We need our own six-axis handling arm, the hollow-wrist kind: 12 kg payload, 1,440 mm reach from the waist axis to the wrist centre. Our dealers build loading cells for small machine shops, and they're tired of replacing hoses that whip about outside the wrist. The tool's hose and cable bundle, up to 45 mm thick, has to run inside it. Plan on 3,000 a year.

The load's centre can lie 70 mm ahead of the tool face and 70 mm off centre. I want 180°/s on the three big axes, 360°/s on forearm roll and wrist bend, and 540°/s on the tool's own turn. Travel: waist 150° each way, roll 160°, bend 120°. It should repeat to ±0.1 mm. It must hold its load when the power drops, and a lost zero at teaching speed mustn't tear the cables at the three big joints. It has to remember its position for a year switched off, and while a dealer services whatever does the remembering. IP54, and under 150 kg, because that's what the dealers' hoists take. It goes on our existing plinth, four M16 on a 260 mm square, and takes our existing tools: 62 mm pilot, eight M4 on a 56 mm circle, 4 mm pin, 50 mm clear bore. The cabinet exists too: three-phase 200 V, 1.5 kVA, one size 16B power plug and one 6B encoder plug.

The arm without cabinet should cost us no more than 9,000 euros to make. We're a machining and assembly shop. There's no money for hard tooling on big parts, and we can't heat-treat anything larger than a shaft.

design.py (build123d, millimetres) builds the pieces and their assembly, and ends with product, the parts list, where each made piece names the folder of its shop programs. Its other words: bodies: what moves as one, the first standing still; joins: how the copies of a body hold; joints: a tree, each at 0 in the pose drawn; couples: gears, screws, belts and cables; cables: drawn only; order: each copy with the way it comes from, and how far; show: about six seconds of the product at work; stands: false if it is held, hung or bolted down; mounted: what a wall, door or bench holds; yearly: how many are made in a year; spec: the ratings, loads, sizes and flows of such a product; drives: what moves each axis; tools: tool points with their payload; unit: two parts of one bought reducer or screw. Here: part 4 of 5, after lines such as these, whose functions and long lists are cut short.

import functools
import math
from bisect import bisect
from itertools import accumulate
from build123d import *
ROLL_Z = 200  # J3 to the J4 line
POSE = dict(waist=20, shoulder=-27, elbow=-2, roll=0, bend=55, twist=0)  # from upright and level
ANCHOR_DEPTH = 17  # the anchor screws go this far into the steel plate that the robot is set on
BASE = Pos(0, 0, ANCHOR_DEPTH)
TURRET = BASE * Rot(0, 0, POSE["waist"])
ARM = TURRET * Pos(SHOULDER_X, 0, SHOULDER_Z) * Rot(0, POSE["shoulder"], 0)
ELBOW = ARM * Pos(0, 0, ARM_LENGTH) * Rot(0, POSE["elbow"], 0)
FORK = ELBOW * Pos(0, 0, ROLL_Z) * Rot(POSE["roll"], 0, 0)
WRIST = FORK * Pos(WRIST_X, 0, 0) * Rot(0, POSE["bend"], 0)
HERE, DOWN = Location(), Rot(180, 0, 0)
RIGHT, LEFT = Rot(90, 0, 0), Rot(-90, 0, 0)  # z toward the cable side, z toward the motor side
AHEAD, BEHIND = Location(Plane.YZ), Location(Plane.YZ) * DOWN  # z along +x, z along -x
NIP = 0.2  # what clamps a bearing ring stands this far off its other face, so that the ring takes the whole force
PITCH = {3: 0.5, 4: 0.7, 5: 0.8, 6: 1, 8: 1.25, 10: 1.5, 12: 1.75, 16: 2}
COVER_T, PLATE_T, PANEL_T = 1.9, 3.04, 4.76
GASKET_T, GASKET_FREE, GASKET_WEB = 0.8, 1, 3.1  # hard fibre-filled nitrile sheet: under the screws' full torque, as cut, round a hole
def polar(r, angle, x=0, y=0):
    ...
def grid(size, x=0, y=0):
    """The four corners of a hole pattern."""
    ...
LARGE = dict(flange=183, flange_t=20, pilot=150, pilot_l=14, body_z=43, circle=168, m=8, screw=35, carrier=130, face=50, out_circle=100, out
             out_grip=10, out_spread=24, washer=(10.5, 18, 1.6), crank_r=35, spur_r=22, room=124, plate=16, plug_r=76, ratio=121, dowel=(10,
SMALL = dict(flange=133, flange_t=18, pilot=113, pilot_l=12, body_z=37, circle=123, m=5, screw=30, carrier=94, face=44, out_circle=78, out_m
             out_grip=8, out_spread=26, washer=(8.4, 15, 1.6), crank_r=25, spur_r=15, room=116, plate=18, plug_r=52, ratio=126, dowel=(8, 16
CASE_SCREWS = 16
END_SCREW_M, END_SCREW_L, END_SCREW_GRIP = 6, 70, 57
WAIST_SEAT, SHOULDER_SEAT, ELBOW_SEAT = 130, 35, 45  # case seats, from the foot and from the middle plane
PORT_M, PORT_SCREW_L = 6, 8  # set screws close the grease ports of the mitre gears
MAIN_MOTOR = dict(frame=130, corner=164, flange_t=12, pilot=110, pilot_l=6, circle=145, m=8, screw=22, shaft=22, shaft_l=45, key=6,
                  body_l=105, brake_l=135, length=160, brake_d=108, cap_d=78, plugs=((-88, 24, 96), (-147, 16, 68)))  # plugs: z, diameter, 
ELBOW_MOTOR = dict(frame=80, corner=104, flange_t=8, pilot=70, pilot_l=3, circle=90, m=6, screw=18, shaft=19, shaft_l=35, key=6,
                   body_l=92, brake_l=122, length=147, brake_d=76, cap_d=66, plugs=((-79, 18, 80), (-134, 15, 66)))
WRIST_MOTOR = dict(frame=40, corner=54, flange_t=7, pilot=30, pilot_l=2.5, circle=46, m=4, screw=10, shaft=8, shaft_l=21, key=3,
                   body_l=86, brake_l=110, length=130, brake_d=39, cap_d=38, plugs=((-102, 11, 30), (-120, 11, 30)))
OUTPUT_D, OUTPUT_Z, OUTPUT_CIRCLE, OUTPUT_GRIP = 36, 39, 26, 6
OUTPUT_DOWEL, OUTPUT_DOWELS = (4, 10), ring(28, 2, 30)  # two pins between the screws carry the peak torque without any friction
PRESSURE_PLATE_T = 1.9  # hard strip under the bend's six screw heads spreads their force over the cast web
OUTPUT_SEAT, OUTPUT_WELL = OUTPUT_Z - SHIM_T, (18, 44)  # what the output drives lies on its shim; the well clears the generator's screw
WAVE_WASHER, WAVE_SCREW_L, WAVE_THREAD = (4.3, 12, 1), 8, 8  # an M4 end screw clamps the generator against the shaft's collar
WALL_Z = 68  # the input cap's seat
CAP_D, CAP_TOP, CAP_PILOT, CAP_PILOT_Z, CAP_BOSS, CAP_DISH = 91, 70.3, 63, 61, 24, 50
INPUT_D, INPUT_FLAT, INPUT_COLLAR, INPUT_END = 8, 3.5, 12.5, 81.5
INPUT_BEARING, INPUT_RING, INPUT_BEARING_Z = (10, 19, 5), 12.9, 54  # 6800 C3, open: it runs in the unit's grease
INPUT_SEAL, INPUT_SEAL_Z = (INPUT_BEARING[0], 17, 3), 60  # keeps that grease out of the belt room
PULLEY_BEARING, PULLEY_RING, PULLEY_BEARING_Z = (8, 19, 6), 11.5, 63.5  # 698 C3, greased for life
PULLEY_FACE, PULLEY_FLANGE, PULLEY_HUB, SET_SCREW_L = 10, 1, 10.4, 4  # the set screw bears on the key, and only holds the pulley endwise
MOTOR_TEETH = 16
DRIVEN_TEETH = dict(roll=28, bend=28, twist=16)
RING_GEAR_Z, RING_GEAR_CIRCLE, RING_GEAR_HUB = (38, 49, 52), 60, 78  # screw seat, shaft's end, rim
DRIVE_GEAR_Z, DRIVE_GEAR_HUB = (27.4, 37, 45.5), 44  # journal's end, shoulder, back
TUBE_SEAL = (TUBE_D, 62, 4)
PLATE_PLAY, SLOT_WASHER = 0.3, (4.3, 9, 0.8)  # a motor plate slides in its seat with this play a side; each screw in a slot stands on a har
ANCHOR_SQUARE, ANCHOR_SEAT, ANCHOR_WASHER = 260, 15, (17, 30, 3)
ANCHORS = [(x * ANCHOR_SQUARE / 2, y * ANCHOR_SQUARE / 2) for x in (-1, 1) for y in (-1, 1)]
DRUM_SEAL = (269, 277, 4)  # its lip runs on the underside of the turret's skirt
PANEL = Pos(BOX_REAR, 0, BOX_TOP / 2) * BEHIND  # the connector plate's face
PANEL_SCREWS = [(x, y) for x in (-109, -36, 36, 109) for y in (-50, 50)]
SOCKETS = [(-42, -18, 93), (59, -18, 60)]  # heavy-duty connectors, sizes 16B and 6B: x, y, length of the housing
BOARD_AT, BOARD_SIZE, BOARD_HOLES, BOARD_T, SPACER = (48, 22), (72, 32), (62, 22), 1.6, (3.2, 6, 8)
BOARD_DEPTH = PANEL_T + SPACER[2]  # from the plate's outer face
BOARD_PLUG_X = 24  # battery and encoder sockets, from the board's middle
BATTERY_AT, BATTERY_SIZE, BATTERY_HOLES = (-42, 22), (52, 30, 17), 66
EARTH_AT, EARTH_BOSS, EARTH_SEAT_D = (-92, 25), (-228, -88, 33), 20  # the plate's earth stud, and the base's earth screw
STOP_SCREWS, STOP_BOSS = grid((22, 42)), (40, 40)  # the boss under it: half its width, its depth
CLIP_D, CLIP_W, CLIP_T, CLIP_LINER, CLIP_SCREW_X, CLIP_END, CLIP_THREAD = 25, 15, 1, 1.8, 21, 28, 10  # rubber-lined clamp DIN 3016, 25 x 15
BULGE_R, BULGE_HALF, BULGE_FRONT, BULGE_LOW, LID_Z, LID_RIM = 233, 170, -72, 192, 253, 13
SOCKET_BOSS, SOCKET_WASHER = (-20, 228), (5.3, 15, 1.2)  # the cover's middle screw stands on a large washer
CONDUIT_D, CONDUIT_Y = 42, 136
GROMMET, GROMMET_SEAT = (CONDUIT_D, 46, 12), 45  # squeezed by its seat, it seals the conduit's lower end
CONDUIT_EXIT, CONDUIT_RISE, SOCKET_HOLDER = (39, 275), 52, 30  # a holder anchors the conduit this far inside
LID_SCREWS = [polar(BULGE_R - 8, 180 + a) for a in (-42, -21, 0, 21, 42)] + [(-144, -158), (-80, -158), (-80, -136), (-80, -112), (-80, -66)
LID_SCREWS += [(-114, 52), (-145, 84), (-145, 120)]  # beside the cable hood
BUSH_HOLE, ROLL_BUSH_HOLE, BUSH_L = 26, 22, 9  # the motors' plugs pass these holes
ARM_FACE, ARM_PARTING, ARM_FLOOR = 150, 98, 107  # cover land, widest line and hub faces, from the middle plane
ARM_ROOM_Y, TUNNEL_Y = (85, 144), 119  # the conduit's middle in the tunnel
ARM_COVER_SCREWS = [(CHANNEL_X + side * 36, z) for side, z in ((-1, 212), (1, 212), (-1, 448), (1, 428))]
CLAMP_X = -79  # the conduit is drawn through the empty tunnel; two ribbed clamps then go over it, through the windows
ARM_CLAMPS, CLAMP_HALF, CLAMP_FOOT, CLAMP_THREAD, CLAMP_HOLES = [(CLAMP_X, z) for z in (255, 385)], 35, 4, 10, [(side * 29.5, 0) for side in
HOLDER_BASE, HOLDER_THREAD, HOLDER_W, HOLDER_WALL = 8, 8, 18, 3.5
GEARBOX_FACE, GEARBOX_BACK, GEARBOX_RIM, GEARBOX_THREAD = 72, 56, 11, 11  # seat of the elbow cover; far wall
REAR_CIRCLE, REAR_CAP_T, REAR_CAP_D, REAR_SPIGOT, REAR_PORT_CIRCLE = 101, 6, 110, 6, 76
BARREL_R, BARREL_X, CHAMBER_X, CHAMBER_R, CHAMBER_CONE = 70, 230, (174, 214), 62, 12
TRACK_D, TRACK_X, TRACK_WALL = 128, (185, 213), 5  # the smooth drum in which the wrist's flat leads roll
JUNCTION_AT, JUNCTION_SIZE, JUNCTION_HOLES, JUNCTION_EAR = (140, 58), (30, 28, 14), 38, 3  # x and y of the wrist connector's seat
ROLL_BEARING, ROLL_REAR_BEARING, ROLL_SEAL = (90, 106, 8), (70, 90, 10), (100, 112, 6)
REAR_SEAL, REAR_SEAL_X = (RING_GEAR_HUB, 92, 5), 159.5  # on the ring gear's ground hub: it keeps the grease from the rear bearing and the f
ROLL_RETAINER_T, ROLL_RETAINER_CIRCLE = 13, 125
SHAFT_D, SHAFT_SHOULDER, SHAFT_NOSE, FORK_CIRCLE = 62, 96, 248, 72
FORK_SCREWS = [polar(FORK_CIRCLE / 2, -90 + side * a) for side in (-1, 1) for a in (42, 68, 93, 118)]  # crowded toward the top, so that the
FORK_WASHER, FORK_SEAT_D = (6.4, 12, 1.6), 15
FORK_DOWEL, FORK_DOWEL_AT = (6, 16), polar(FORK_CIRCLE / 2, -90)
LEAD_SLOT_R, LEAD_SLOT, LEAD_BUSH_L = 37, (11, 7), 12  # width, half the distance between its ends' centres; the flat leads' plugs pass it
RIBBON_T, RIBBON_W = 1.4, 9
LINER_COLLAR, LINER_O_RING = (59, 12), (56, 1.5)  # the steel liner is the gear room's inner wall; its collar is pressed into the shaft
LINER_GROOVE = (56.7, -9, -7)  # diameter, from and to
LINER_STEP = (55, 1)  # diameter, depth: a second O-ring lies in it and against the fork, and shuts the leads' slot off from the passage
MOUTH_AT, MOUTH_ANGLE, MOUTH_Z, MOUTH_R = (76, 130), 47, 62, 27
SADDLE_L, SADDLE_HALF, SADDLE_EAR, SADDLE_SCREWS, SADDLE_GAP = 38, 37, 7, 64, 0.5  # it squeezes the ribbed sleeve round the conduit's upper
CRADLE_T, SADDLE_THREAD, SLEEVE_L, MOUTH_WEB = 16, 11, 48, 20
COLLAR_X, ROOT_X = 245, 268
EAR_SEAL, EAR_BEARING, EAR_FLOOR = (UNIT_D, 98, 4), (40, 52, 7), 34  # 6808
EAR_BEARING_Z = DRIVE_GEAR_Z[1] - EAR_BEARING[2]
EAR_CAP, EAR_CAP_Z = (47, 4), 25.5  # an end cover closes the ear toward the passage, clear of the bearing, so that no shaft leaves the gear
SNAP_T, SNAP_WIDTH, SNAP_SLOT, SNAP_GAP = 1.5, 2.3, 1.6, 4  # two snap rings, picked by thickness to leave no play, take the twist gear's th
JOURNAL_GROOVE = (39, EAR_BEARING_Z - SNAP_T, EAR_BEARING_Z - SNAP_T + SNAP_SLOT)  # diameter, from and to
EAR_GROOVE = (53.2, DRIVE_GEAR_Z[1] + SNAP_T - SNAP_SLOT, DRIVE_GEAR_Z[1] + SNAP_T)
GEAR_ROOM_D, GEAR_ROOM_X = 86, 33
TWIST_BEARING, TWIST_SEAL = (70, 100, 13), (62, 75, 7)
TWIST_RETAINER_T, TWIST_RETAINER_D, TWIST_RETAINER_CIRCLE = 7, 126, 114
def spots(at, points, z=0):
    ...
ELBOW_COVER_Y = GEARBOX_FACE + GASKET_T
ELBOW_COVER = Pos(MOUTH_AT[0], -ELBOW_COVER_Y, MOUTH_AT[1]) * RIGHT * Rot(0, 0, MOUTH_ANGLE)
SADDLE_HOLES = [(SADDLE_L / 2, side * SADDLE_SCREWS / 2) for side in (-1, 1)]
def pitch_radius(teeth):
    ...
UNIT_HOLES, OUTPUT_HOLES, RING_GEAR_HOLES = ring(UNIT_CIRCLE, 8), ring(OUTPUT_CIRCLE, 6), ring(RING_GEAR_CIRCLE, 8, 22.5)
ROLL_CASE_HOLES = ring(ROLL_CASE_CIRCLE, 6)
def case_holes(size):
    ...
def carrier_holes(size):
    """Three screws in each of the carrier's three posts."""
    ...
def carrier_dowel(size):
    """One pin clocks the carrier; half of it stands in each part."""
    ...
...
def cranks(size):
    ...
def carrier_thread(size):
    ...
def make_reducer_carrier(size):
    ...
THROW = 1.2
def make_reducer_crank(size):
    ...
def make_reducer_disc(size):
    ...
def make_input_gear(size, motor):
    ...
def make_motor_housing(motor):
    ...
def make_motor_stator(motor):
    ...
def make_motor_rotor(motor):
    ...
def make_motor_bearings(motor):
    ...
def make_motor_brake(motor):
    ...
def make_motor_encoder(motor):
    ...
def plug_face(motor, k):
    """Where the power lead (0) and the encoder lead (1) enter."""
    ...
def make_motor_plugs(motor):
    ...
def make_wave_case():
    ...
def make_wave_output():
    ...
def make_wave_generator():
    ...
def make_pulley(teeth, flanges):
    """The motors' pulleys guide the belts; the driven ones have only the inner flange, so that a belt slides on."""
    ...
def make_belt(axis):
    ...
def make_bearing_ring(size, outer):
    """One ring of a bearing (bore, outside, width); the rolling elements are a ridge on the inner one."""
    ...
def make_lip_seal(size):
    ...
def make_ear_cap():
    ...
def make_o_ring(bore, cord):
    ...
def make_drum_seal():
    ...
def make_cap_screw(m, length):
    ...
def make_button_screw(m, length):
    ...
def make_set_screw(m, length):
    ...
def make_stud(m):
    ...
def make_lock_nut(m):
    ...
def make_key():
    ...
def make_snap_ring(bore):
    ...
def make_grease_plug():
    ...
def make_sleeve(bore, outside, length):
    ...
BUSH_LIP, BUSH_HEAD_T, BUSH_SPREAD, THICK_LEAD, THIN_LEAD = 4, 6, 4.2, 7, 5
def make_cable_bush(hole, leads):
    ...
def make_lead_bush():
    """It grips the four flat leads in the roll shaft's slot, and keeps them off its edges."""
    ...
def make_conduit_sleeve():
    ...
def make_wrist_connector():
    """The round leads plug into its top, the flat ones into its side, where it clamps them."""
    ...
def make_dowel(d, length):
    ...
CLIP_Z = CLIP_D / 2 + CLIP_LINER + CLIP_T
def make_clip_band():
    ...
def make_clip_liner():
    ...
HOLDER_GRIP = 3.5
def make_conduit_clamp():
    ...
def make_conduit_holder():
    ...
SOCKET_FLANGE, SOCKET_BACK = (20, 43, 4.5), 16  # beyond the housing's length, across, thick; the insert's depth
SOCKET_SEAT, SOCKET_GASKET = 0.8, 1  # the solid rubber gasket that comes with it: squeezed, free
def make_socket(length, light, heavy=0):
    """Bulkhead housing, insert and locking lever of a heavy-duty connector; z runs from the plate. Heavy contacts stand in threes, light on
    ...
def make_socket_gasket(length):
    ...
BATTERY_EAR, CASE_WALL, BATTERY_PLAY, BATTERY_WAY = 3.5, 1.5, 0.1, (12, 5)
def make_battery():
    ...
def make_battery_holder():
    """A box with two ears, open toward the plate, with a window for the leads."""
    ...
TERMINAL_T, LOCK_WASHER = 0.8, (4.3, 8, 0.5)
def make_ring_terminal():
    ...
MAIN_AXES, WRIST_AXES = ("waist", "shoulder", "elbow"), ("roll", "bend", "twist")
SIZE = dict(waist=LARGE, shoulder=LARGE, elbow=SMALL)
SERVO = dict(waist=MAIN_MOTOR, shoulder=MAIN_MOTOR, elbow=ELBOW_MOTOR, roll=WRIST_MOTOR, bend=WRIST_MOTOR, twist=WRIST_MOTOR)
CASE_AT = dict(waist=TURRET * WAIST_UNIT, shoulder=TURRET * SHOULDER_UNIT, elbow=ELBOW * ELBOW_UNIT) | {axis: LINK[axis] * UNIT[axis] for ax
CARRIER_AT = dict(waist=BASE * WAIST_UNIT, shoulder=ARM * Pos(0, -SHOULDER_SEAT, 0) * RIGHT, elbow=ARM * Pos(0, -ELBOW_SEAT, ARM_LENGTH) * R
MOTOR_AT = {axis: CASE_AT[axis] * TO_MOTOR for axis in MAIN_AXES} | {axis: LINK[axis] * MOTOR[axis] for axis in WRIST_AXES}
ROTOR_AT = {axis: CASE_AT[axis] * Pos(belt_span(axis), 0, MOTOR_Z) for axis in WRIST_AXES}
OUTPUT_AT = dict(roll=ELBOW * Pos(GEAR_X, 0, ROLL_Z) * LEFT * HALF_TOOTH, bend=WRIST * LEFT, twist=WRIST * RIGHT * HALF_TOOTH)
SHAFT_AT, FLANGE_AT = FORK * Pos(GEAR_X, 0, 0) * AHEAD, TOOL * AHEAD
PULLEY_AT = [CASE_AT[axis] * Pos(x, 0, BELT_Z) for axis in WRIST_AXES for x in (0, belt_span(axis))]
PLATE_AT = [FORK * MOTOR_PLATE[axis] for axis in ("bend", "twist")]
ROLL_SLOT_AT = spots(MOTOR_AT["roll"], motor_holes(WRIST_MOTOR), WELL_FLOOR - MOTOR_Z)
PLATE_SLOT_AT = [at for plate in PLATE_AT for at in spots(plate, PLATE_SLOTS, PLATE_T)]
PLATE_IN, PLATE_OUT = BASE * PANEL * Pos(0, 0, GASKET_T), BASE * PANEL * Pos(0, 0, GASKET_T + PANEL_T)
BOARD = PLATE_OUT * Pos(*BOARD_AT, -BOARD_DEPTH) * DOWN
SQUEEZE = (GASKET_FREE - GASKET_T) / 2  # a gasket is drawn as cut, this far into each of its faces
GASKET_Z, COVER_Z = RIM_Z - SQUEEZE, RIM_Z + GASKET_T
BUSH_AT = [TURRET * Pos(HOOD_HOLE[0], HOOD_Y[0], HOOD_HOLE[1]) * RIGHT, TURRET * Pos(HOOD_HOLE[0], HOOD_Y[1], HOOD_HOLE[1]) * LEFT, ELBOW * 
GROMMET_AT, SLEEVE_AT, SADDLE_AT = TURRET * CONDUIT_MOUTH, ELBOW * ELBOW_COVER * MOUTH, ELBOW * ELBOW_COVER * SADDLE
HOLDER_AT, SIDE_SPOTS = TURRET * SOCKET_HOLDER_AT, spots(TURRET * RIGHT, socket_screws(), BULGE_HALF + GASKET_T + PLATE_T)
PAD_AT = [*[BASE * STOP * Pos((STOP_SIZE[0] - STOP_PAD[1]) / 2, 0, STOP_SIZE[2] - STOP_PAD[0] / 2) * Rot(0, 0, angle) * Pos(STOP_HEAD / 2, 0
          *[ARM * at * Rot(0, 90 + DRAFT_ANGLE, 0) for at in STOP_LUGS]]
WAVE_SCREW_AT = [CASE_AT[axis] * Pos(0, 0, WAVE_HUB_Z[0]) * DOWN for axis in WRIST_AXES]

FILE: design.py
EAR_SEAL_AT = [WRIST * ear * DOWN for ear in (NEAR_EAR, FAR_EAR)]
TUBE_SEAL_AT = [ELBOW * REAR_FACE * Pos(0, 0, REAR_CAP_T) * DOWN, WRIST * Pos(GEAR_ROOM_X - TUBE_SEAL[2], 0, 0) * AHEAD]
CLIP_AT = [BASE * CLIP_SEATS[0], TURRET * CLIP_SEATS[1]]
EARTH_SEATS = [PLATE_IN * Pos(*EARTH_AT) * DOWN * Rot(0, 0, 180), BASE * EARTH_SEAT]
TERMINAL_AT = [at * Pos(0, 0, LOCK_WASHER[2]) for at in EARTH_SEATS]
PORT_AT = [*spots(ELBOW * REAR_FACE, REAR_PORTS, REAR_CAP_T), *[WRIST * at * Pos(0, 0, -1.5) for at in RING_PORTS]]
ANCHOR_GRIP = ANCHOR_SEAT + ANCHOR_WASHER[2]


def on_cheeks(z, thickness):
    """A flat piece with the cheek's outline, that far out on each side."""
    return [FORK * RIGHT * Pos(0, 0, level) for level in (z, -z - thickness)]


def cheek_spots(side):
    return [FORK * Pos(x, side * (COVER_Z + PLATE_T), z) * (LEFT if side > 0 else RIGHT) for x, z in cheek_screws()]


def case_spots(axis):
    return spots(CASE_AT[axis], case_holes(SIZE[axis]), SIZE[axis]["flange_t"])


def hub_spots(axis, washer=False):
    size = SIZE[axis]
    return spots(CARRIER_AT[axis], carrier_holes(size), hub_screw_seat(size, 0) + size["washer"][2] * (not washer))


def dowel_spots(axis):
    return spots(CARRIER_AT[axis], carrier_dowel(SIZE[axis]), SIZE[axis]["face"] - SIZE[axis]["dowel"][1] / 2)


def motor_spots(axis):
    return spots(MOTOR_AT[axis] * DOWN, motor_holes(SERVO[axis]), SERVO[axis]["flange_t"])


def disc_spots(axis):
    return [CARRIER_AT[axis] * Pos(throw, 0, z[0]) for throw, z in zip((THROW, -THROW), stack(SIZE[axis])[1:3])]


def plug_spots(axis):
    outlet = BASE * OUTLET if axis == "waist" else CARRIER_AT[axis] * Pos(0, 0, ARM_FLOOR - 4 - (SHOULDER_SEAT if axis == "shoulder" else ELBOW_SEAT))
    return [*spots(MOTOR_AT[axis] * DOWN, grease_port(SIZE[axis])), outlet]


def motor_parts(motor):
    return dict(housing=make_motor_housing(motor), stator=make_motor_stator(motor), bearings=make_motor_bearings(motor), brake=make_motor_brake(motor),
                encoder=make_motor_encoder(motor), plugs=make_motor_plugs(motor), rotor=make_motor_rotor(motor))


def reducer_parts(size, motor):
    return dict(case=make_reducer_case(size), seals=make_reducer_seals(size), carrier=make_reducer_carrier(size), crank=make_reducer_crank(size), disc=make_reducer_disc(size),
                gear=make_input_gear(size, motor))


if __name__ == "__main__":
    large, small, big_axes = reducer_parts(LARGE, MAIN_MOTOR), reducer_parts(SMALL, ELBOW_MOTOR), MAIN_AXES[:2]
    main_motor, elbow_motor, wrist_motor = motor_parts(MAIN_MOTOR), motor_parts(ELBOW_MOTOR), motor_parts(WRIST_MOTOR)
    ring_gear, drive_gear, input_cap, input_shaft = make_ring_gear(), make_drive_gear(), make_input_cap(), make_input_shaft()
    wave_case, wave_output, wave_generator = make_wave_case(), make_wave_output(), make_wave_generator()
    input_outer, input_inner = make_sleeve(INPUT_RING + 0.1, *INPUT_BEARING[1:]), make_sleeve(INPUT_BEARING[0], INPUT_RING, INPUT_BEARING[2])
    pulley_outer, pulley_inner = make_sleeve(PULLEY_RING + 0.1, *PULLEY_BEARING[1:]), make_sleeve(INPUT_D, PULLEY_RING, PULLEY_BEARING[2])
    small_pulley, large_pulley, set_screw = make_pulley(MOTOR_TEETH, 2), make_pulley(DRIVEN_TEETH["roll"], 1), make_set_screw(3, SET_SCREW_L)
    fork_cover, fork_gasket, motor_plate = make_fork_cover(), make_fork_gasket(), make_motor_plate()
    grease_plug, port_screw, bush, clamp = make_grease_plug(), make_set_screw(PORT_M, PORT_SCREW_L), make_cable_bush(BUSH_HOLE, (THICK_LEAD, THIN_LEAD)), make_conduit_clamp()
    washer, spacer, ear_seal, tube_seal = make_sleeve(*ANCHOR_WASHER), make_sleeve(*SPACER), make_lip_seal(EAR_SEAL), make_lip_seal(TUBE_SEAL)
    shim, ring_shim, clip_band, clip_liner, terminal = make_shim(), make_ring_shim(), make_clip_band(), make_clip_liner(), make_ring_terminal()
    stop_pad, input_seal, wave_washer = make_stop_pad(), make_lip_seal(INPUT_SEAL), make_sleeve(*WAVE_WASHER)
    lock_washer, large_washer, small_washer = make_sleeve(*LOCK_WASHER), make_sleeve(*LARGE["washer"]), make_sleeve(*SMALL["washer"])
    key, fork_washer, slot_washer, liner_o_ring = make_key(), make_sleeve(*FORK_WASHER), make_sleeve(*SLOT_WASHER), make_o_ring(*LINER_O_RING)
    assembly = Compound(children=[
        BASE * make_base(),  # Base-1
        TURRET * make_turret(),  # Turret-1
        ARM * make_lower_arm(),  # Lower arm-1
        ELBOW * make_elbow(),  # Elbow-1
        ELBOW * ELBOW_COVER * make_elbow_cover(),  # Elbow cover-1
        CASE_AT["roll"] * make_roll_case(),  # Roll case-1
        FORK * make_upper_arm(),  # Upper arm-1
        WRIST * make_wrist_body(),  # Wrist body-1
        FLANGE_AT * make_flange(),  # Flange-1
        BASE * STOP * make_stop_block(),  # Stop block-1
        *[at * stop_pad for at in PAD_AT],  # Stop pad
        SADDLE_AT * make_saddle(),  # Saddle-1
        PLATE_IN * make_connector_plate(),  # Connector plate-1
        BASE * PANEL * Pos(0, 0, -SQUEEZE) * make_connector_gasket(),  # Connector gasket-1
        BOARD * make_battery_board(),  # Battery board-1
        TURRET * Pos(0, 0, LID_Z - SQUEEZE) * make_lid_gasket(),  # Lid gasket-1
        TURRET * Pos(0, 0, LID_Z + GASKET_T) * make_turret_lid(),  # Turret lid-1
        TURRET * RIGHT * Pos(0, 0, BULGE_HALF - SQUEEZE) * make_side_gasket(),  # Side gasket-1
        TURRET * RIGHT * Pos(0, 0, BULGE_HALF + GASKET_T) * make_side_cover(),  # Side cover-1
        ELBOW * RIGHT * Pos(0, 0, GEARBOX_FACE - SQUEEZE) * make_elbow_gasket(),  # Elbow gasket-1
        ARM * RIGHT * Pos(0, 0, ARM_FACE) * make_arm_cover(),  # Arm cover-1
        CASE_AT["roll"] * Pos(0, 0, GASKET_Z) * make_belt_gasket(),  # Belt gasket-1
        CASE_AT["roll"] * Pos(0, 0, COVER_Z) * make_belt_cover(),  # Belt cover-1
        *[at * fork_gasket for at in on_cheeks(GASKET_Z, GASKET_FREE)],  # Fork gasket
        *[at * fork_cover for at in on_cheeks(COVER_Z, PLATE_T)],  # Fork cover
        *[at * motor_plate for at in PLATE_AT],  # Motor plate
        SHAFT_AT * make_roll_shaft(),  # Roll shaft-1
        SHAFT_AT * Pos(0, 0, LINER_Z) * make_liner(),  # Liner-1
        FORK * Pos(BARREL_X, 0, 0) * AHEAD * make_seal_ring(),  # Seal ring-1
        ELBOW * BARREL_FACE * make_roll_retainer(),  # Roll retainer-1
        ELBOW * REAR_FACE * make_rear_cap(),  # Rear cap-1
        WRIST * RING_FACE * make_twist_retainer(),  # Twist retainer-1
        *[at * ring_gear for at in (SHAFT_AT, FLANGE_AT)],  # Ring gear
        *[OUTPUT_AT[axis] * drive_gear for axis in ("roll", "twist")],  # Drive gear
        *[CASE_AT[axis] * input_cap for axis in WRIST_AXES],  # Input cap
        *[CASE_AT[axis] * input_shaft for axis in WRIST_AXES],  # Input shaft
        *[OUTPUT_AT[axis] * Pos(0, 0, OUTPUT_SEAT) * shim for axis in WRIST_AXES],  # Shim
        *[at * Pos(0, 0, RING_GEAR_RIM) * ring_shim for at in (SHAFT_AT, FLANGE_AT)],  # Ring shim
        OUTPUT_AT["bend"] * Pos(0, 0, SCREW_ROOM_Z - PRESSURE_PLATE_T) * make_pressure_plate(),  # Pressure plate-1
        *[CASE_AT[axis] * large["case"] for axis in big_axes],  # Large reducer case
        *[CASE_AT[axis] * large["seals"] for axis in big_axes],  # Large reducer seals
        *[CARRIER_AT[axis] * large["carrier"] for axis in big_axes],  # Large reducer carrier
        *[at * large["crank"] for axis in big_axes for at in spots(CARRIER_AT[axis], cranks(LARGE))],  # Large reducer crankshaft
        *[at * large["disc"] for axis in big_axes for at in disc_spots(axis)],  # Large reducer disc
        *[CASE_AT[axis] * large["gear"] for axis in big_axes],  # Large reducer input gear
        CASE_AT["elbow"] * small["case"],  # Small reducer case-1
        CASE_AT["elbow"] * small["seals"],  # Small reducer seals-1
        CARRIER_AT["elbow"] * small["carrier"],  # Small reducer carrier-1
        *[at * small["crank"] for at in spots(CARRIER_AT["elbow"], cranks(SMALL))],  # Small reducer crankshaft
        *[at * small["disc"] for at in disc_spots("elbow")],  # Small reducer disc
        CASE_AT["elbow"] * small["gear"],  # Small reducer input gear-1
        *[MOTOR_AT[axis] * main_motor["housing"] for axis in big_axes],  # Main motor housing
        *[MOTOR_AT[axis] * main_motor["stator"] for axis in big_axes],  # Main motor stator

        *[MOTOR_AT[axis] * main_motor["bearings"] for axis in big_axes],  # Main motor bearings
        *[MOTOR_AT[axis] * main_motor["brake"] for axis in big_axes],  # Main motor brake
        *[MOTOR_AT[axis] * main_motor["encoder"] for axis in big_axes],  # Main motor encoder
        *[MOTOR_AT[axis] * main_motor["plugs"] for axis in big_axes],  # Main motor plugs
        *[MOTOR_AT[axis] * main_motor["rotor"] for axis in big_axes],  # Main motor rotor
        MOTOR_AT["elbow"] * elbow_motor["housing"],  # Elbow motor housing-1
        MOTOR_AT["elbow"] * elbow_motor["stator"],  # Elbow motor stator-1
        MOTOR_AT["elbow"] * elbow_motor["bearings"],  # Elbow motor bearings-1
        MOTOR_AT["elbow"] * elbow_motor["brake"],  # Elbow motor brake-1
        MOTOR_AT["elbow"] * elbow_motor["encoder"],  # Elbow motor encoder-1
        MOTOR_AT["elbow"] * elbow_motor["plugs"],  # Elbow motor plugs-1
        MOTOR_AT["elbow"] * elbow_motor["rotor"],  # Elbow motor rotor-1
        *[MOTOR_AT[axis] * wrist_motor["housing"] for axis in WRIST_AXES],  # Wrist motor housing
        *[MOTOR_AT[axis] * wrist_motor["stator"] for axis in WRIST_AXES],  # Wrist motor stator
        *[MOTOR_AT[axis] * wrist_motor["bearings"] for axis in WRIST_AXES],  # Wrist motor bearings
        *[MOTOR_AT[axis] * wrist_motor["brake"] for axis in WRIST_AXES],  # Wrist motor brake
        *[MOTOR_AT[axis] * wrist_motor["encoder"] for axis in WRIST_AXES],  # Wrist motor encoder
        *[MOTOR_AT[axis] * wrist_motor["plugs"] for axis in WRIST_AXES],  # Wrist motor plugs
        *[ROTOR_AT[axis] * wrist_motor["rotor"] for axis in WRIST_AXES],  # Wrist motor rotor
        *[CASE_AT[axis] * wave_case for axis in WRIST_AXES],  # Wave unit case
        *[OUTPUT_AT[axis] * wave_output for axis in WRIST_AXES],  # Wave unit output
        *[CASE_AT[axis] * wave_generator for axis in WRIST_AXES],  # Wave generator
        *[CASE_AT[axis] * Pos(0, 0, INPUT_BEARING_Z) * input_outer for axis in WRIST_AXES],  # Input bearing outer ring
        *[CASE_AT[axis] * Pos(0, 0, INPUT_BEARING_Z) * input_inner for axis in WRIST_AXES],  # Input bearing inner ring
        *[CASE_AT[axis] * Pos(0, 0, PULLEY_BEARING_Z) * pulley_outer for axis in WRIST_AXES],  # Pulley bearing outer ring
        *[CASE_AT[axis] * Pos(0, 0, PULLEY_BEARING_Z) * pulley_inner for axis in WRIST_AXES],  # Pulley bearing inner ring
        *[CASE_AT[axis] * Pos(0, 0, INPUT_SEAL_Z + INPUT_SEAL[2]) * DOWN * input_seal for axis in WRIST_AXES],  # Input seal
        *[at * wave_washer for at in WAVE_SCREW_AT],  # Generator washer
        *[at * Pos(0, 0, WAVE_WASHER[2]) * make_button_screw(4, WAVE_SCREW_L) for at in WAVE_SCREW_AT],  # Generator screw
        *[at * small_pulley for at in PULLEY_AT[1::2]],  # Small pulley
        PULLEY_AT[4] * make_pulley(DRIVEN_TEETH["twist"], 1),  # Twist pulley-1
        *[at * large_pulley for at in PULLEY_AT[:4:2]],  # Large pulley
        *[CASE_AT[axis] * KEY_SEAT * key for axis in WRIST_AXES],  # Pulley key
        *[at * AHEAD * Pos(0, 0, KEY_TOP + SET_SCREW_L) * set_screw for at in PULLEY_AT],  # Pulley set screw
        PULLEY_AT[0] * make_belt("roll"),  # Roll belt-1
        PULLEY_AT[2] * make_belt("bend"),  # Bend belt-1
        PULLEY_AT[4] * make_belt("twist"),  # Twist belt-1
        SHAFT_AT * Pos(0, 0, SHAFT_Z[1]) * make_bearing_ring(ROLL_BEARING, True),  # Roll bearing outer ring-1
        SHAFT_AT * Pos(0, 0, SHAFT_Z[1]) * make_bearing_ring(ROLL_BEARING, False),  # Roll bearing inner ring-1
        SHAFT_AT * Pos(0, 0, SHAFT_RIM) * make_bearing_ring(ROLL_REAR_BEARING, True),  # Rear bearing outer ring-1
        SHAFT_AT * Pos(0, 0, SHAFT_RIM) * make_bearing_ring(ROLL_REAR_BEARING, False),  # Rear bearing inner ring-1
        FLANGE_AT * Pos(0, 0, SHAFT_RIM) * make_bearing_ring(TWIST_BEARING, True),  # Twist bearing outer ring-1
        FLANGE_AT * Pos(0, 0, SHAFT_RIM) * make_bearing_ring(TWIST_BEARING, False),  # Twist bearing inner ring-1
        OUTPUT_AT["twist"] * Pos(0, 0, EAR_BEARING_Z) * make_bearing_ring(EAR_BEARING, True),  # Ear bearing outer ring-1
        OUTPUT_AT["twist"] * Pos(0, 0, EAR_BEARING_Z) * make_bearing_ring(EAR_BEARING, False),  # Ear bearing inner ring-1
        WRIST * RIGHT * Pos(0, 0, DRIVE_GEAR_Z[1]) * make_snap_ring(EAR_GROOVE[0] - 2 * SNAP_WIDTH),  # Ear snap ring-1
        OUTPUT_AT["twist"] * Pos(0, 0, JOURNAL_GROOVE[1]) * make_snap_ring(JOURNAL_GROOVE[0]),  # Journal snap ring-1
        WRIST * RIGHT * Pos(0, 0, EAR_CAP_Z) * make_ear_cap(),  # Ear cap-1
        ELBOW * Pos(REAR_SEAL_X, 0, ROLL_Z) * BEHIND * make_lip_seal(REAR_SEAL),  # Rear seal-1
        *[SHAFT_AT * Pos(0, 0, LINER_Z + z) * liner_o_ring for z in (sum(LINER_GROOVE[1:]) / 2, (NIP - LINER_STEP[1]) / 2)],  # Liner O-ring
        ELBOW * BARREL_FACE * Pos(0, 0, ROLL_RETAINER_T) * DOWN * make_lip_seal(ROLL_SEAL),  # Roll seal-1
        WRIST * RING_FACE * Pos(0, 0, TWIST_RETAINER_T) * DOWN * make_lip_seal(TWIST_SEAL),  # Twist seal-1
        *[at * ear_seal for at in EAR_SEAL_AT],  # Ear seal
        *[at * tube_seal for at in TUBE_SEAL_AT],  # Tube seal
        BASE * DRUM_MOUTH * Pos(0, 0, -DRUM_SEAL[2]) * make_drum_seal(),  # Drum seal-1
        *[at * grease_plug for axis in MAIN_AXES for at in plug_spots(axis)],  # Grease plug
        *[at * port_screw for at in PORT_AT],  # Grease screw
        *[at * bush for at in BUSH_AT[:3]],  # Cable bush
        BUSH_AT[3] * make_cable_bush(ROLL_BUSH_HOLE, (THIN_LEAD, THIN_LEAD)),  # Roll cable bush-1
        *[at * clip_band for at in CLIP_AT],  # Harness clip band
        *[at * clip_liner for at in CLIP_AT],  # Harness clip liner
        GROMMET_AT * DOWN * make_sleeve(*GROMMET),  # Conduit grommet-1
        SLEEVE_AT * DOWN * make_conduit_sleeve(),  # Conduit sleeve-1
        SHAFT_AT * Pos(0, LEAD_SLOT_R, SHAFT_Z[0]) * make_lead_bush(),  # Lead bush-1
        ELBOW * JUNCTION * make_wrist_connector(),  # Wrist connector-1
        HOLDER_AT * make_conduit_holder(),  # Conduit holder-1
        *[ARM * at * clamp for at in CLAMP_SEATS],  # Conduit clamp
        PLATE_OUT * Pos(*SOCKETS[0][:2]) * make_socket(SOCKETS[0][2], 20, 6),  # Power socket-1
        PLATE_OUT * Pos(*SOCKETS[1][:2]) * make_socket(SOCKETS[1][2], 24),  # Encoder socket-1
        PLATE_OUT * Pos(*SOCKETS[0][:2]) * make_socket_gasket(SOCKETS[0][2]),  # Power socket gasket-1
        PLATE_OUT * Pos(*SOCKETS[1][:2]) * make_socket_gasket(SOCKETS[1][2]),  # Encoder socket gasket-1
        PLATE_IN * Pos(*BATTERY_AT) * DOWN * make_battery(),  # Battery-1
        PLATE_IN * Pos(*BATTERY_AT) * DOWN * make_battery_holder(),  # Battery holder-1
        *[at * lock_washer for at in EARTH_SEATS],  # Earth washer
        *[at * terminal for at in TERMINAL_AT],  # Earth terminal
        *[at * DOWN * spacer for at in spots(PLATE_IN, STUDS[3])],  # Board spacer
        *[at * DOWN * make_stud(3) for at in spots(PLATE_OUT, STUDS[3])],  # Small stud
        *[at * DOWN * make_stud(4) for at in spots(PLATE_OUT, STUDS[4])],  # Large stud
        *[at * DOWN * make_lock_nut(4) for at in spots(PLATE_IN, BATTERY_FIXINGS, -BATTERY_EAR)],  # Battery nut
        TERMINAL_AT[0] * Pos(0, 0, TERMINAL_T) * make_lock_nut(4),  # Earth nut-1
        *[at * washer for at in spots(BASE, ANCHORS, ANCHOR_SEAT)],  # Anchor washer
        *[at * make_cap_screw(16, ANCHOR_GRIP + ANCHOR_DEPTH) for at in spots(BASE, ANCHORS, ANCHOR_GRIP)],  # Anchor screw
        *[at * make_cap_screw(8, 20) for at in spots(BASE * STOP, STOP_SCREWS, STOP_GRIP)],  # Stop screw
        *[at * make_cap_screw(5, 14) for at in spots(PLATE_OUT, PANEL_SCREWS)],  # Plate screw
        *[at * make_cap_screw(4, 10) for at in spots(PLATE_OUT, SOCKET_FIXINGS, SOCKET_SEAT + SOCKET_FLANGE[2])],  # Socket screw
        TERMINAL_AT[1] * Pos(0, 0, TERMINAL_T) * make_cap_screw(4, 6),  # Earth screw-1
        *[at * Pos(CLIP_SCREW_X, 0, 2 * CLIP_T) * make_cap_screw(6, 10) for at in CLIP_AT],  # Clip screw
        *[at * make_lock_nut(3) for at in spots(BOARD, grid(BOARD_HOLES), BOARD_T)],  # Board nut
        *[at * make_cap_screw(LARGE["m"], LARGE["screw"]) for axis in big_axes for at in case_spots(axis)],  # Large case screw
        *[at * make_cap_screw(SMALL["m"], SMALL["screw"]) for at in case_spots("elbow")],  # Small case screw
        *[at * make_cap_screw(LARGE["out_m"], 35) for at in spots(BASE * PEDESTAL_UNDER, carrier_holes(LARGE))],  # Pedestal screw
        *[at * make_dowel(*LARGE["dowel"]) for axis in big_axes for at in dowel_spots(axis)],  # Large carrier dowel
        dowel_spots("elbow")[0] * make_dowel(*SMALL["dowel"]),  # Small carrier dowel-1
        SHAFT_AT * Pos(*FORK_DOWEL_AT, SHAFT_Z[2] - FORK_DOWEL[1] / 2) * make_dowel(*FORK_DOWEL),  # Fork dowel-1
        *[at * make_dowel(*OUTPUT_DOWEL) for axis in WRIST_AXES for at in spots(OUTPUT_AT[axis], OUTPUT_DOWELS, OUTPUT_Z - OUTPUT_DOWEL[1] / 2)],  # Output dowel
        *[FORK * at * fork_washer for at in FORK_SEATS],  # Fork washer
        *[at * large_washer for at in hub_spots("shoulder", True)],  # Shoulder hub washer
        *[at * small_washer for at in hub_spots("elbow", True)],  # Elbow hub washer
        *[at * make_cap_screw(LARGE["out_m"], LARGE["out_screw"]) for at in hub_spots("shoulder")],  # Shoulder hub screw
        *[at * make_cap_screw(SMALL["out_m"], SMALL["out_screw"]) for at in hub_spots("elbow")],  # Elbow hub screw
        *[at * make_cap_screw(MAIN_MOTOR["m"], MAIN_MOTOR["screw"]) for axis in big_axes for at in motor_spots(axis)],  # Main motor screw
        *[at * make_cap_screw(ELBOW_MOTOR["m"], ELBOW_MOTOR["screw"]) for at in motor_spots("elbow")],  # Elbow motor screw
        *[MOTOR_AT[axis] * Pos(0, 0, SERVO[axis]["shaft_l"] + END_SCREW_GRIP) * make_cap_screw(END_SCREW_M, END_SCREW_L) for axis in MAIN_AXES],  # Input gear screw
        *[at * make_cap_screw(5, 10) for at in spots(TURRET, LID_SCREWS, LID_Z + GASKET_T + COVER_T)],  # Lid screw
        *[at * make_button_screw(5, 10) for at in SIDE_SPOTS[:-1]],  # Side cover screw
        SIDE_SPOTS[-1] * make_sleeve(*SOCKET_WASHER),  # Side cover washer-1
        SIDE_SPOTS[-1] * Pos(0, 0, SOCKET_WASHER[2]) * make_cap_screw(5, 12),  # Middle cover screw-1
        *[at * make_cap_screw(5, 10) for at in spots(ARM * RIGHT, ARM_COVER_SCREWS, ARM_FACE + PLATE_T)],  # Arm cover screw
        HOLDER_AT * Pos(0, 0, HOLDER_GRIP) * make_button_screw(5, 10),  # Holder screw-1
        *[ARM * at * Pos(0, 0, CLAMP_FOOT) * make_cap_screw(5, 12) for at in CLAMP_SCREWS],  # Clamp screw
        *[at * make_cap_screw(5, 16) for at in spots(ELBOW * RIGHT, gearbox_screws(), ELBOW_COVER_Y + COVER_SEAT)],  # Elbow cover screw
        *[at * make_cap_screw(5, 16) for at in spots(SADDLE_AT, SADDLE_HOLES, SADDLE_EAR)],  # Saddle screw
        *[at * make_cap_screw(4, 10) for at in spots(ELBOW * JUNCTION, JUNCTION_SCREWS, JUNCTION_EAR)],  # Connector screw
        *[at * make_cap_screw(4, 12) for at in spots(ELBOW * REAR_FACE, REAR_HOLES, REAR_CAP_T)],  # Rear cap screw
        *[at * make_cap_screw(4, 16) for at in spots(ELBOW * BARREL_FACE, ROLL_RETAINER_HOLES, ROLL_RETAINER_T - SUNK[1])],  # Roll retainer screw
        *[at * make_cap_screw(4, 12) for at in spots(CASE_AT["roll"], ROLL_CASE_HOLES, WALL_Z)],  # Roll case screw
        *[at * make_button_screw(4, 10) for at in spots(CASE_AT["roll"], roll_cover_screws(), COVER_Z + PLATE_T)],  # Belt cover screw
        *[FORK * at * Pos(0, 0, FORK_WASHER[2]) * make_cap_screw(6, 30) for at in FORK_SEATS],  # Fork screw
        *[at * make_button_screw(4, 10) for side in (-1, 1) for at in cheek_spots(side)],  # Fork cover screw
        *[at * make_cap_screw(4, 10) for at in spots(WRIST * RING_FACE, TWIST_RETAINER_HOLES, TWIST_RETAINER_T - SUNK[1])],  # Twist retainer screw
        *[at * DOWN * make_cap_screw(3, 18) for gear in (SHAFT_AT, FLANGE_AT) for at in spots(gear, RING_GEAR_HOLES, RING_GEAR_Z[0])],  # Ring gear screw
        *[at * DOWN * make_cap_screw(5, 12) for axis in ("roll", "twist") for at in spots(OUTPUT_AT[axis], OUTPUT_HOLES, SCREW_ROOM_Z)],  # Output screw
        *[at * DOWN * make_cap_screw(5, 14) for at in spots(OUTPUT_AT["bend"], OUTPUT_HOLES, SCREW_ROOM_Z - PRESSURE_PLATE_T)],  # Bend output screw
        *[at * make_cap_screw(3, 12) for axis in WRIST_AXES for at in spots(CASE_AT[axis], UNIT_HOLES, CAP_TOP)],  # Input cap screw
        *[at * make_cap_screw(4, 10) for axis in WRIST_AXES[1:] for at in spots(MOTOR_AT[axis], motor_holes(WRIST_MOTOR), PLATE_T)],  # Wrist motor screw
        *[at * slot_washer for at in ROLL_SLOT_AT + PLATE_SLOT_AT],  # Slot washer
        *[at * Pos(0, 0, SLOT_WASHER[2]) * make_cap_screw(4, 12) for at in ROLL_SLOT_AT],  # Roll motor screw
        *[at * Pos(0, 0, SLOT_WASHER[2]) * make_cap_screw(4, 12) for at in PLATE_SLOT_AT],  # Motor plate screw
    ])


# ---------------------------------------------------------------- names, places and directions for the product
def batch(name, count, k=1):
    """The k-th lot of that many copies."""
    return [f"{name}-{n}" for n in range((k - 1) * count + 1, k * count + 1)]


def place(at, x=0, y=0, z=0):
    return [round(v, 3) for v in (at * Pos(x, y, z)).position]


def way(at, x=0, y=0, z=1):
    return [round(v, 5) for v in (at * Pos(x, y, z)).position - at.position]


def put(copies, at=HERE, travel=40, sign=1):
    """A step: the copies come in along the z axis of a place."""
    return {"put": [copies] if isinstance(copies, str) else copies, "from": way(at, z=sign), "travel": travel}


def group(name, first, *steps):
    return {"group": name, "steps": [{"put": [first] if isinstance(first, str) else first}, *steps]}


def rings(name, k=1):
    return [f"{name} outer ring-{k}", f"{name} inner ring-{k}"]


def clip(k):
    return [f"Harness clip band-{k}", f"Harness clip liner-{k}"]


def threads(places, m, depth, pitch=None, male=False):
    return [{"male": male, "d": m, "pitch": pitch or PITCH[m], "from": place(at), "to": place(at, z=-depth)} for at in places]


NUMBER = dict(waist=1, shoulder=2, elbow=1, roll=1, bend=2, twist=3)
MOTOR_NAME = {axis: "Main motor" if axis in MAIN_AXES[:2] else "Elbow motor" if axis == "elbow" else "Wrist motor" for axis in POSE}
REDUCER_NAME = dict(waist="Large reducer", shoulder="Large reducer", elbow="Small reducer")
DRIVEN_PULLEY = dict(roll="Large pulley-1", bend="Large pulley-2", twist="Twist pulley-1")


def motor_copy(axis, part):
    return f"{MOTOR_NAME[axis]} {part}-{NUMBER[axis]}"


def reducer_copy(axis, part):
    return f"{REDUCER_NAME[axis]} {part}-{NUMBER[axis]}"


def motor_case(axis):
    return [motor_copy(axis, part) for part in ("housing", "stator", "bearings", "brake", "encoder", "plugs")]


def reducer_core(axis):
    return [reducer_copy(axis, "carrier"), *batch(f"{REDUCER_NAME[axis]} crankshaft", 3, NUMBER[axis]), *batch(f"{REDUCER_NAME[axis]} disc", 2, NUMBER[axis])]


def dowel_copy(axis):
    return f"{'Small' if axis == 'elbow' else 'Large'} carrier dowel-{NUMBER[axis]}"


def case_screws(axis):
    return batch("Small case screw" if axis == "elbow" else "Large case screw", CASE_SCREWS, NUMBER[axis])


def motor_screws(axis):
    return batch("Roll motor screw", 4) if axis == "roll" else batch(f"{MOTOR_NAME[axis]} screw", 4, NUMBER[axis] - (axis in WRIST_AXES))


def grease_plug_copy(axis, outlet):
    return f"Grease plug-{2 * MAIN_AXES.index(axis) + 1 + outlet}"


def main_drive(axis):
    """What stands still in a cycloidal drive's housing."""
    return [reducer_copy(axis, "case"), reducer_copy(axis, "seals"), *case_screws(axis), *motor_case(axis), *motor_screws(axis), grease_plug_copy(axis, 0)]


def wrist_drive(axis):
    k = NUMBER[axis]
    return [f"Wave unit case-{k}", f"Input cap-{k}", *batch("Input cap screw", 8, k), f"Input seal-{k}", rings("Input bearing", k)[0], rings("Pulley bearing", k)[0], *motor_case(axis), *motor_screws(axis),
            *batch("Slot washer", 4, k), f"{axis.title()} belt-1"]


def output_dowels(axis):
    return batch("Output dowel", len(OUTPUT_DOWELS), NUMBER[axis])


def output_screws(axis):
    return batch("Bend output screw", 6) if axis == "bend" else batch("Output screw", 6, 1 + (axis == "twist"))


def wave_output(axis):
    return [f"Wave unit output-{NUMBER[axis]}", f"Shim-{NUMBER[axis]}", *output_dowels(axis), *output_screws(axis)]


def wave_unit(axis):
    return [f"{part}-{NUMBER[axis]}" for part in ("Wave unit case", "Wave unit output", "Wave generator")]


def gear_steps(axis, k):
    """A drive gear goes on the dowels of its unit's output, with the shim shut in between them."""
    at = CASE_AT[axis]
    return [put(copies, at, 20, -1) for copies in (output_dowels(axis), f"Shim-{NUMBER[axis]}", f"Drive gear-{k}", output_screws(axis))]


def main_drive_steps(axis):
    # The input gear is sold with its reducer and listed with it; the fitter keys it to the motor's shaft first, and it comes out with the motor
    at, motor = CASE_AT[axis], [*motor_case(axis), motor_copy(axis, "rotor")]
    lowered = {"put": motor, "path": [way(TURRET, z=112), way(TURRET, -320, 0, 0)]}
    return [put([reducer_copy(axis, part) for part in ("case", "seals", "input gear")] + reducer_core(axis), at, 90), put(case_screws(axis), at, 70), put(dowel_copy(axis), at, 20),
            lowered if axis == "waist" else put(motor, at, 80, -1), put(motor_screws(axis), at, 30, -1), put(f"Input gear screw-{MAIN_AXES.index(axis) + 1}", at, 85),
            put(grease_plug_copy(axis, 0), at, 20, -1)]


def cartridge_steps(axis):
    """Each bearing is pressed on by its inner ring, with the shaft's end on the anvil; its outer ring slides into the cap, so no force passes through the balls."""
    at, k = CASE_AT[axis], NUMBER[axis]
    return [group(f"{axis} input", f"Input cap-{k}", put(f"Input seal-{k}", at, 15),
                  group(f"{axis} shaft", f"Input shaft-{k}", put(rings("Input bearing", k), at, 30)), put(f"@{axis} shaft", at, 30, -1), put(rings("Pulley bearing", k), at, 20),
                  *[put(f"{part}-{k}", at, 30, -1) for part in ("Wave generator", "Generator washer", "Generator screw")],
                  put(f"Pulley key-{k}", at * AHEAD, 50), put(DRIVEN_PULLEY[axis], at, 20), put(f"Pulley set screw-{2 * k - 1}", at * AHEAD, 45)),
            put(f"@{axis} input", at, 40), put(batch("Input cap screw", 8, k), at, 30)]


def belt_motor_steps(axis):
    at, k = CASE_AT[axis], NUMBER[axis]
    pulley = [put(f"Small pulley-{k}", at, 20), put(f"Pulley set screw-{2 * k}", at * AHEAD, 30)]
    screws, motor, belt = put(motor_screws(axis), at, 30), [*motor_case(axis), motor_copy(axis, "rotor")], {"put": [f"{axis.title()} belt-1"], "in_place": "wound"}
    washers = put(batch("Slot washer", 4, k), at, 40)
    if axis == "roll":
        return [group("roll motor", motor, *pulley), put("@roll motor", at, 40, -1), washers, screws, belt]
    return [group(f"{axis} motor", motor, put(f"Motor plate-{k - 1}", at, 30), screws, *pulley), put(f"@{axis} motor", at, 160), washers, put(batch("Motor plate screw", 4, k - 1), at, 40), belt]


# ---------------------------------------------------------------- the harness
LEADS = [(axis, kind) for axis in POSE for kind in (0, 1)]  # 0: power and brake, 1: encoder
LANE, LOOP_R, LOOP_Z = 8, 116, (32, 118)  # the rolling loop round the pedestal
THICK = [(axis, 0) for axis in MAIN_AXES]
THIN = [lead for lead in LEADS if lead not in THICK]
ELBOW_MOUTH_Y = ELBOW_COVER_Y + MOUTH_Z
CONDUIT = [*[("turret", TURRET, *polar(-inside, CONDUIT_RISE, *CONDUIT_EXIT), CONDUIT_Y, CONDUIT_RISE) for inside in (SOCKET_HOLDER + HOLDER_W / 2, 0)],
           ("turret", TURRET, 153, 428, CONDUIT_Y + 22, 92),  # this bow is the slack for the shoulder's whole range
           *[("lower arm", ARM, x, z, y, rise) for x, z, y, rise in ((-67, 176, 123, 106), (CLAMP_X, 245, TUNNEL_Y, 90), (CLAMP_X, 400, TUNNEL_Y, 90), (-75, 476, 123, 82),
                                                                     (-52, 552, 134, 70), (-10, 644, 142, 59))],
           *[("elbow", ELBOW, *polar(along, MOUTH_ANGLE, *MOUTH_AT), ELBOW_MOUTH_Y, MOUTH_ANGLE) for along in (0, SLEEVE_L)]]  # body, frame, x, z, from the middle plane, rise


def cable(d, stations, finish="black rubber"):
    """A cable through (body, frame, x, y, z); where no heading follows, it heads from the point before to the one after."""
    points = [(at * Pos(*xyz[:3])).position for _, at, *xyz in stations]
    legs = [(b - a).normalized() for a, b in zip(points, points[1:])]
    headings = [Vector(way(s[1], *s[5])) if len(s) > 5 else a + b for s, a, b in zip(stations, legs[:1] + legs, legs + legs[-1:])]
    return {"d": d, "finish": finish, "through": [[s[0], [round(v, 2) for v in p], [round(v, 3) for v in h.normalized()]] for s, p, h in zip(stations, points, headings)]}


def along_conduit(across=0, up=0):
    return [(body, at * Pos(x, -y, z) * Rot(0, -rise, 0), 0, across, up, (1, 0, 0)) for body, at, x, z, y, rise in CONDUIT]


def through_clip(k, body, lead):
    """A clip grips the twelve leads as one bundle, the thick ones in its middle."""
    across, up = polar(4, 120 * THICK.index(lead)) if lead in THICK else polar(10, 40 * THIN.index(lead))
    return [(body, CLIP_AT[k], across, y, CLIP_Z + up, (0, -1, 0)) for y in (CLIP_W / 2 + 2, -CLIP_W / 2 - 2)]

def base_run(axis, kind):
    """From the socket in a bow that lets the plate be drawn out, through the first clip, round the rolling loop and through the second."""
    n, k = LEADS.index((axis, kind)), list(POSE).index(axis)
    r, lift = LOOP_R + LANE * (n % 4 - 1.5), LANE * (n // 4 - 1)
    x, y = SOCKETS[kind][0] + 12 * (k % 3 - 1), SOCKETS[kind][1] + 12 * (k // 3 - 0.5)
    low, high, middle = LOOP_Z[0] + lift, LOOP_Z[1] - lift, sum(LOOP_Z) / 2
    return [("base", PLATE_OUT, x, y, -SOCKET_BACK, (0, 0, -1)), ("base", BASE, -200, 18 + x * 0.7, 70 + lift),
            ("base", BASE, -152, r - 54, 44 + lift, (1, 0, -0.4)), *through_clip(0, "base", (axis, kind)),
            *[("base", BASE, *polar(r, a), low) for a in (215, 260, 305, 345)], ("base", BASE, *polar(r, 345 + (middle - low) / 2), middle),
            *[("turret", TURRET, *polar(r, a), high) for a in (325, 280, 235)], ("turret", TURRET, *polar(r, 205 + lift / 2), 146),
            ("turret", TURRET, *polar(r / 2 + 66, 194 + lift / 2), 184), *through_clip(1, "turret", (axis, kind))]


def into_plug(axis, kind, body, reach=26):
    at = MOTOR_AT[axis] * plug_face(SERVO[axis], kind)
    return [(body, at, 0, 0, reach), (body, at, 0, 0, 0, (0, 0, -1))]


def beside_plug(axis, kind, body, side):
    """The end of a lead at an angled plug."""
    return (body, MOTOR_AT[axis] * plug_face(SERVO[axis], kind), side * SERVO[axis]["plugs"][kind][1] / 3, 0, -4, (-side, 0, 0))


def through_bush(k, body, side, inside=14):
    return [(body, BUSH_AT[k], BUSH_SPREAD * side, 0, z, (0, 0, 1)) for z in (-inside, BUSH_HEAD_T)]


def conduit_run(axis, kind):
    across, up = polar(11, 45 * (LEADS.index((axis, kind)) - 4))
    corner = ("turret", TURRET, -200 + across * 0.5, -68, 216 + up, (0.2, -1, 0))
    return [corner, *[("turret", TURRET, x, y + across, 215 + up) for x, y in ((-126 + across, -126), (-44, -CONDUIT_Y))]] + along_conduit(across, up)


def roll_loop(layer, lane):
    """A flat lead lies on the drum, turns back in a bend of ten thicknesses that rolls between drum and shaft, and lies on the shaft up to its slot"""
    inset, x, bend = (RIBBON_T + 0.1) * (layer + 0.5), sum(TRACK_X) / 2 + (RIBBON_W + 1) * (lane - 0.5), 270
    outer, inner, side = TRACK_D / 2 - inset, SHAFT_D / 2 + inset, 1 - 2 * lane
    on_ring = lambda body, r, angle, sense: (body, FORK * AHEAD, *polar(r, angle), x, (*polar(sense, angle + 90), 0))
    along = lambda body, r, angle, x: (body, FORK * AHEAD, *polar(r, angle), x, (0, 0, 1))
    turn_back = ("elbow", FORK * AHEAD, (outer - inner) / 2, -(outer + inner) / 2, x, (0, 1, 0))
    start = 180 + 5 * side
    return [along("elbow", outer, start, JUNCTION_AT[0] + JUNCTION_SIZE[0] / 2), along("elbow", outer, start, x - 8), *[on_ring("elbow", outer, angle, 1) for angle in (start + 8, 230, bend)],
            turn_back, *[on_ring("upper arm", inner, angle, -1) for angle in (bend, 225, 180, 135, 106 - 8 * side)],
            *[("upper arm", FORK, end, side * (RIBBON_W + 0.4) / 2, LEAD_SLOT_R + (layer - 0.5) * RIBBON_T, (1, 0, 0)) for end in (CHAMBER_X[1] + 1, COLLAR_X + COLLAR_SLOT_L - 4)]]


def flat_lead(axis, kind):
    """From the wrist connector through the roll joint to a motor in the fork, with a bow that lets its plug be drawn."""
    side = 1 - 2 * kind
    bows = dict(twist=[(279, 4 * side + 6, 46 + 4 * kind), (281, 22 + 8 * kind, 60 + 8 * kind), (286, 37 + 18 * kind, 60 + 6 * kind)],
                bend=[(284, 4 * side - 4, 48), (300, 5 * side - 8, 80), (336, 5 * side - 12, 86), (368, 5 * side - 26, 74), (376, -39 - 16 * kind, 60)])
    return [*roll_loop(axis == "bend", kind), *[("upper arm", FORK, *xyz) for xyz in bows[axis]], into_plug(axis, kind, "upper arm")[1]]


def lead_route(axis, kind):
    side, turret, elbow = 2 * kind - 1, ("turret", TURRET), ("elbow", ELBOW)
    shift = 4 * side
    if axis == "waist":
        tail = [(*turret, -196 + shift, 22, 214), (*turret, -136 + shift, 112, 214), (*turret, -106 + shift, 130, 242), *through_bush(0, "turret", side, 26),
                *[(*turret, -88, 40, 312)] * kind, beside_plug(axis, kind, "turret", 1)]
    elif axis == "shoulder":
        tail = [(*turret, -202 + shift, 10, 222), (*turret, -136 + shift, 84, 213), (*turret, -106 + shift, 106, 242), *through_bush(1, "turret", side, 26),
                (*turret, -80, 204 + shift, 296), (*turret, -20, 160 + 30 * kind, 390), into_plug(axis, kind, "turret")[1]]
    elif axis == "elbow":
        tail = [*conduit_run(axis, kind), (*elbow, 142, -124 + shift, 182), (*elbow, 166 + shift, -88, 168), (*elbow, 160 + shift, -54, 148), (*elbow, 146 + shift, -26, 122), (*elbow, 120 + shift, -16, 78),
                *through_bush(2, "elbow", side, 20), (*elbow, 110, 68 + 34 * kind, 50), (*elbow, 120 - 12 * kind, 88 + 50 * kind, 20), into_plug(axis, kind, "elbow")[1]]
    elif axis == "roll":
        tail = [*conduit_run(axis, kind), (*elbow, 124 + shift, -116, 212), (*elbow, 118 + shift, -68, 256), *through_bush(3, "elbow", -side, 32), beside_plug(axis, kind, "elbow", 1)]
    else:
        x, y = grid([size / 2 for size in JUNCTION_SIZE[:2]])[2 * (axis == "bend") + kind]
        tail = [*conduit_run(axis, kind), ("elbow", ELBOW * JUNCTION, x, y, JUNCTION_SIZE[2] + 4, (0, 0, -1))]
    return base_run(axis, kind) + tail


POLES = [(-1.25, "red plastic"), (1.25, "black plastic")]


def wire(*stations, finish):
    return cable(2, [("base", PLATE_OUT, *xyz) for xyz in stations], finish)


def earth_wire(k, *stations):
    return cable(3, [*[("base", PLATE_OUT, *xyz) for xyz in stations], ("base", TERMINAL_AT[k], 0, -17, 2.2, (0, 1, 0))], "green plastic")


def battery_lead(side):
    start, y, plug, level = BATTERY_AT[0] + BATTERY_SIZE[0] / 2, BATTERY_AT[1] + side, BOARD_AT[0] - BOARD_PLUG_X, -PANEL_T - 14
    return (start, y, level, (1, 0, 0)), (start + 14, y, level - 2), (plug - 12, y, -30), (plug - 2, y, -26), (plug, y, -BOARD_DEPTH - BOARD_T, (0, 0, 1))


def backup_lead(side):
    y, plug = BOARD_AT[1] + side, BOARD_AT[0] + BOARD_PLUG_X
    return (plug, y, -BOARD_DEPTH - BOARD_T, (0, 0, -1)), (plug, y - 3, -28 - side), (75 + side, 5, -36 - side), (77 + 2 * side, -8, -28), (77 + 2 * side, -10, -SOCKET_BACK)


BLUE = "#1a56b0 paint"


def made(folder, material, finish, **more):
    return {"folder": folder, "material": material, "finish": finish, **more}


def bought(name, material, finish, grams, **more):
    return {"bought": name, "material": material, "finish": finish, "grams": grams, **more}


def motor_pieces(name, motor, label, grams):
    shaft = {"threads": threads([Pos(0, 0, motor["shaft_l"])], END_SCREW_M, END_SCREW_L - END_SCREW_GRIP + 2)} if motor is not WRIST_MOTOR else {}
    flange = {} if shaft else {"threads": threads(spots(HERE, motor_holes(motor)), motor["m"], motor["flange_t"] + 2)}
    parts = dict(housing=("aluminium", "black paint", 0.22, flange), stator=("electrical steel and copper", "copper", 0.378, {}), rotor=("steel", "steel", 0.22, shaft),
                 bearings=("bearing steel", "ground steel", 0.022, {}), brake=("steel", "zinc steel", 0.12, {}), encoder=("aluminium", "#3a3a36 paint", 0.025, {}),
                 plugs=("zinc", "black plastic", 0.015, {}))
    return {f"{name} {part}": bought(label, material, finish, round(share * grams), **more) for part, (material, finish, share, more) in parts.items()}


def reducer_pieces(name, size, label, grams):
    face = {"threads": threads(spots(HERE, carrier_holes(size), size["face"]), size["out_m"], carrier_thread(size))}
    parts = dict(case=("steel", BLUE, 0.34, {}), seals=("rubber NBR", "black rubber", 0.002, {}), carrier=("steel", "steel", 0.39, face), crankshaft=("steel", "ground steel", 0.026, {}),
                 disc=("steel", "ground steel", 0.076, {})) | {"input gear": ("steel", "blackened steel", 0.038, {})}
    return {f"{name} {part}": bought(label, material, finish, round(share * grams), **more) for part, (material, finish, share, more) in parts.items()}


def bearing_pieces(name, kind, size, grams):
    return {f"{name} {side} ring": bought(f"{kind} {size[0]} x {size[1]} x {size[2]}", "bearing steel", "ground steel", grams / 2) for side in ("outer", "inner")}


def seal_piece(size, grams):
    return bought(f"rotary shaft seal {size[0]} x {size[1]} x {size[2]}, nbr", "rubber NBR", "black rubber", grams)


def pulley_piece(teeth, flanges, grams):
    return bought(f"timing pulley HTD 5M, {teeth} teeth, 9 mm belt, {flanges}, bore 8 H7 with keyway DIN 6885, 3 wide", "aluminium 6061", "aluminium", grams,
                  threads=threads([AHEAD * Pos(0, 0, pitch_radius(teeth) - 2.6)], 3, pitch_radius(teeth) - 2.6 - HUB_KEYWAY))


def hinge(name, on, moves, at, limits=None):
    return {"name": name, "type": "hinge", "on": on, "moves": moves, "at": place(at), "axis": way(at)} | ({"range": [v - POSE[name] for v in limits]} if limits else {})


WAVE_UNIT = "flat strain wave reducer size 25, 50:1, 38 N m, 69 peak, with crossed roller bearing, h5 pilot and two dowel holes"
CLIP = f"rubber-lined cable clamp DIN 3016 form 1, {CLIP_D} mm, steel band {CLIP_W} wide, M6"
# Cap screws are of class 12.9, button heads 10.9; all go in to their torque, and all but the earth screw with thread locker
SCREWS = {"Anchor screw": "ISO4762 M16x35", "Stop screw": "ISO4762 M8x20", "Plate screw": "ISO4762 M5x14", "Socket screw": "ISO4762 M4x10",
          "Earth screw": "ISO4762 M4x6", "Clip screw": "ISO4762 M6x10", "Grease screw": "ISO4026 M6x8",
          "Large case screw": "ISO4762 M8x35", "Small case screw": "ISO4762 M5x30", "Pedestal screw": "ISO4762 M10x35",
          "Shoulder hub screw": "ISO4762 M10x25", "Elbow hub screw": "ISO4762 M8x20", "Main motor screw": "ISO4762 M8x22", "Elbow motor screw": "ISO4762 M6x18",
          "Input gear screw": "ISO4762 M6x70", "Lid screw": "ISO4762 M5x10", "Side cover screw": "ISO7380 M5x10", "Arm cover screw": "ISO4762 M5x10", "Holder screw": "ISO7380 M5x10",
          "Elbow cover screw": "ISO4762 M5x16", "Rear cap screw": "ISO4762 M4x12", "Roll retainer screw": "ISO4762 M4x16", "Roll case screw": "ISO4762 M4x12",
          "Belt cover screw": "ISO7380 M4x10", "Fork screw": "ISO4762 M6x30", "Fork cover screw": "ISO7380 M4x10", "Twist retainer screw": "ISO4762 M4x10",
          "Ring gear screw": "ISO4762 M3x18", "Output screw": "ISO4762 M5x12", "Input cap screw": "ISO4762 M3x12", "Wrist motor screw": "ISO4762 M4x10",
          "Roll motor screw": "ISO4762 M4x12", "Motor plate screw": "ISO4762 M4x12", "Pulley set screw": "ISO4026 M3x4", "Generator screw": "ISO7380 M4x8", "Saddle screw": "ISO4762 M5x16", "Connector screw": "ISO4762 M4x10",
          "Bend output screw": "ISO4762 M5x14", "Clamp screw": "ISO4762 M5x12", "Middle cover screw": "ISO4762 M5x12"}
PAINTED_OVER = ("Side cover screw", "Middle cover screw", "Arm cover screw", "Elbow cover screw", "Saddle screw", "Shoulder hub screw", "Elbow hub screw")
# Roll and bend: 0.64 N m x 87.5 x 0.65 and 0.68, less the seals' drag; their brakes hold 56. The twist motor also follows the bend: together they are kept to 720 degrees a second.
RATING = dict(waist=(600, 1500, 220), shoulder=(600, 1500, 200), elbow=(230, 612, 220), roll=(34, 69, 410), bend=(36, 69, 410), twist=(19, 60, 610))  # N m rated, peak; degrees a second
PAYLOAD = 12
STUD_COPIES = batch("Small stud", len(STUDS[3])) + batch("Large stud", len(STUDS[4]))
FORK_WASHERS, FORK_SCREW_COPIES = (batch(f"Fork {part}", len(FORK_SCREWS)) for part in ("washer", "screw"))
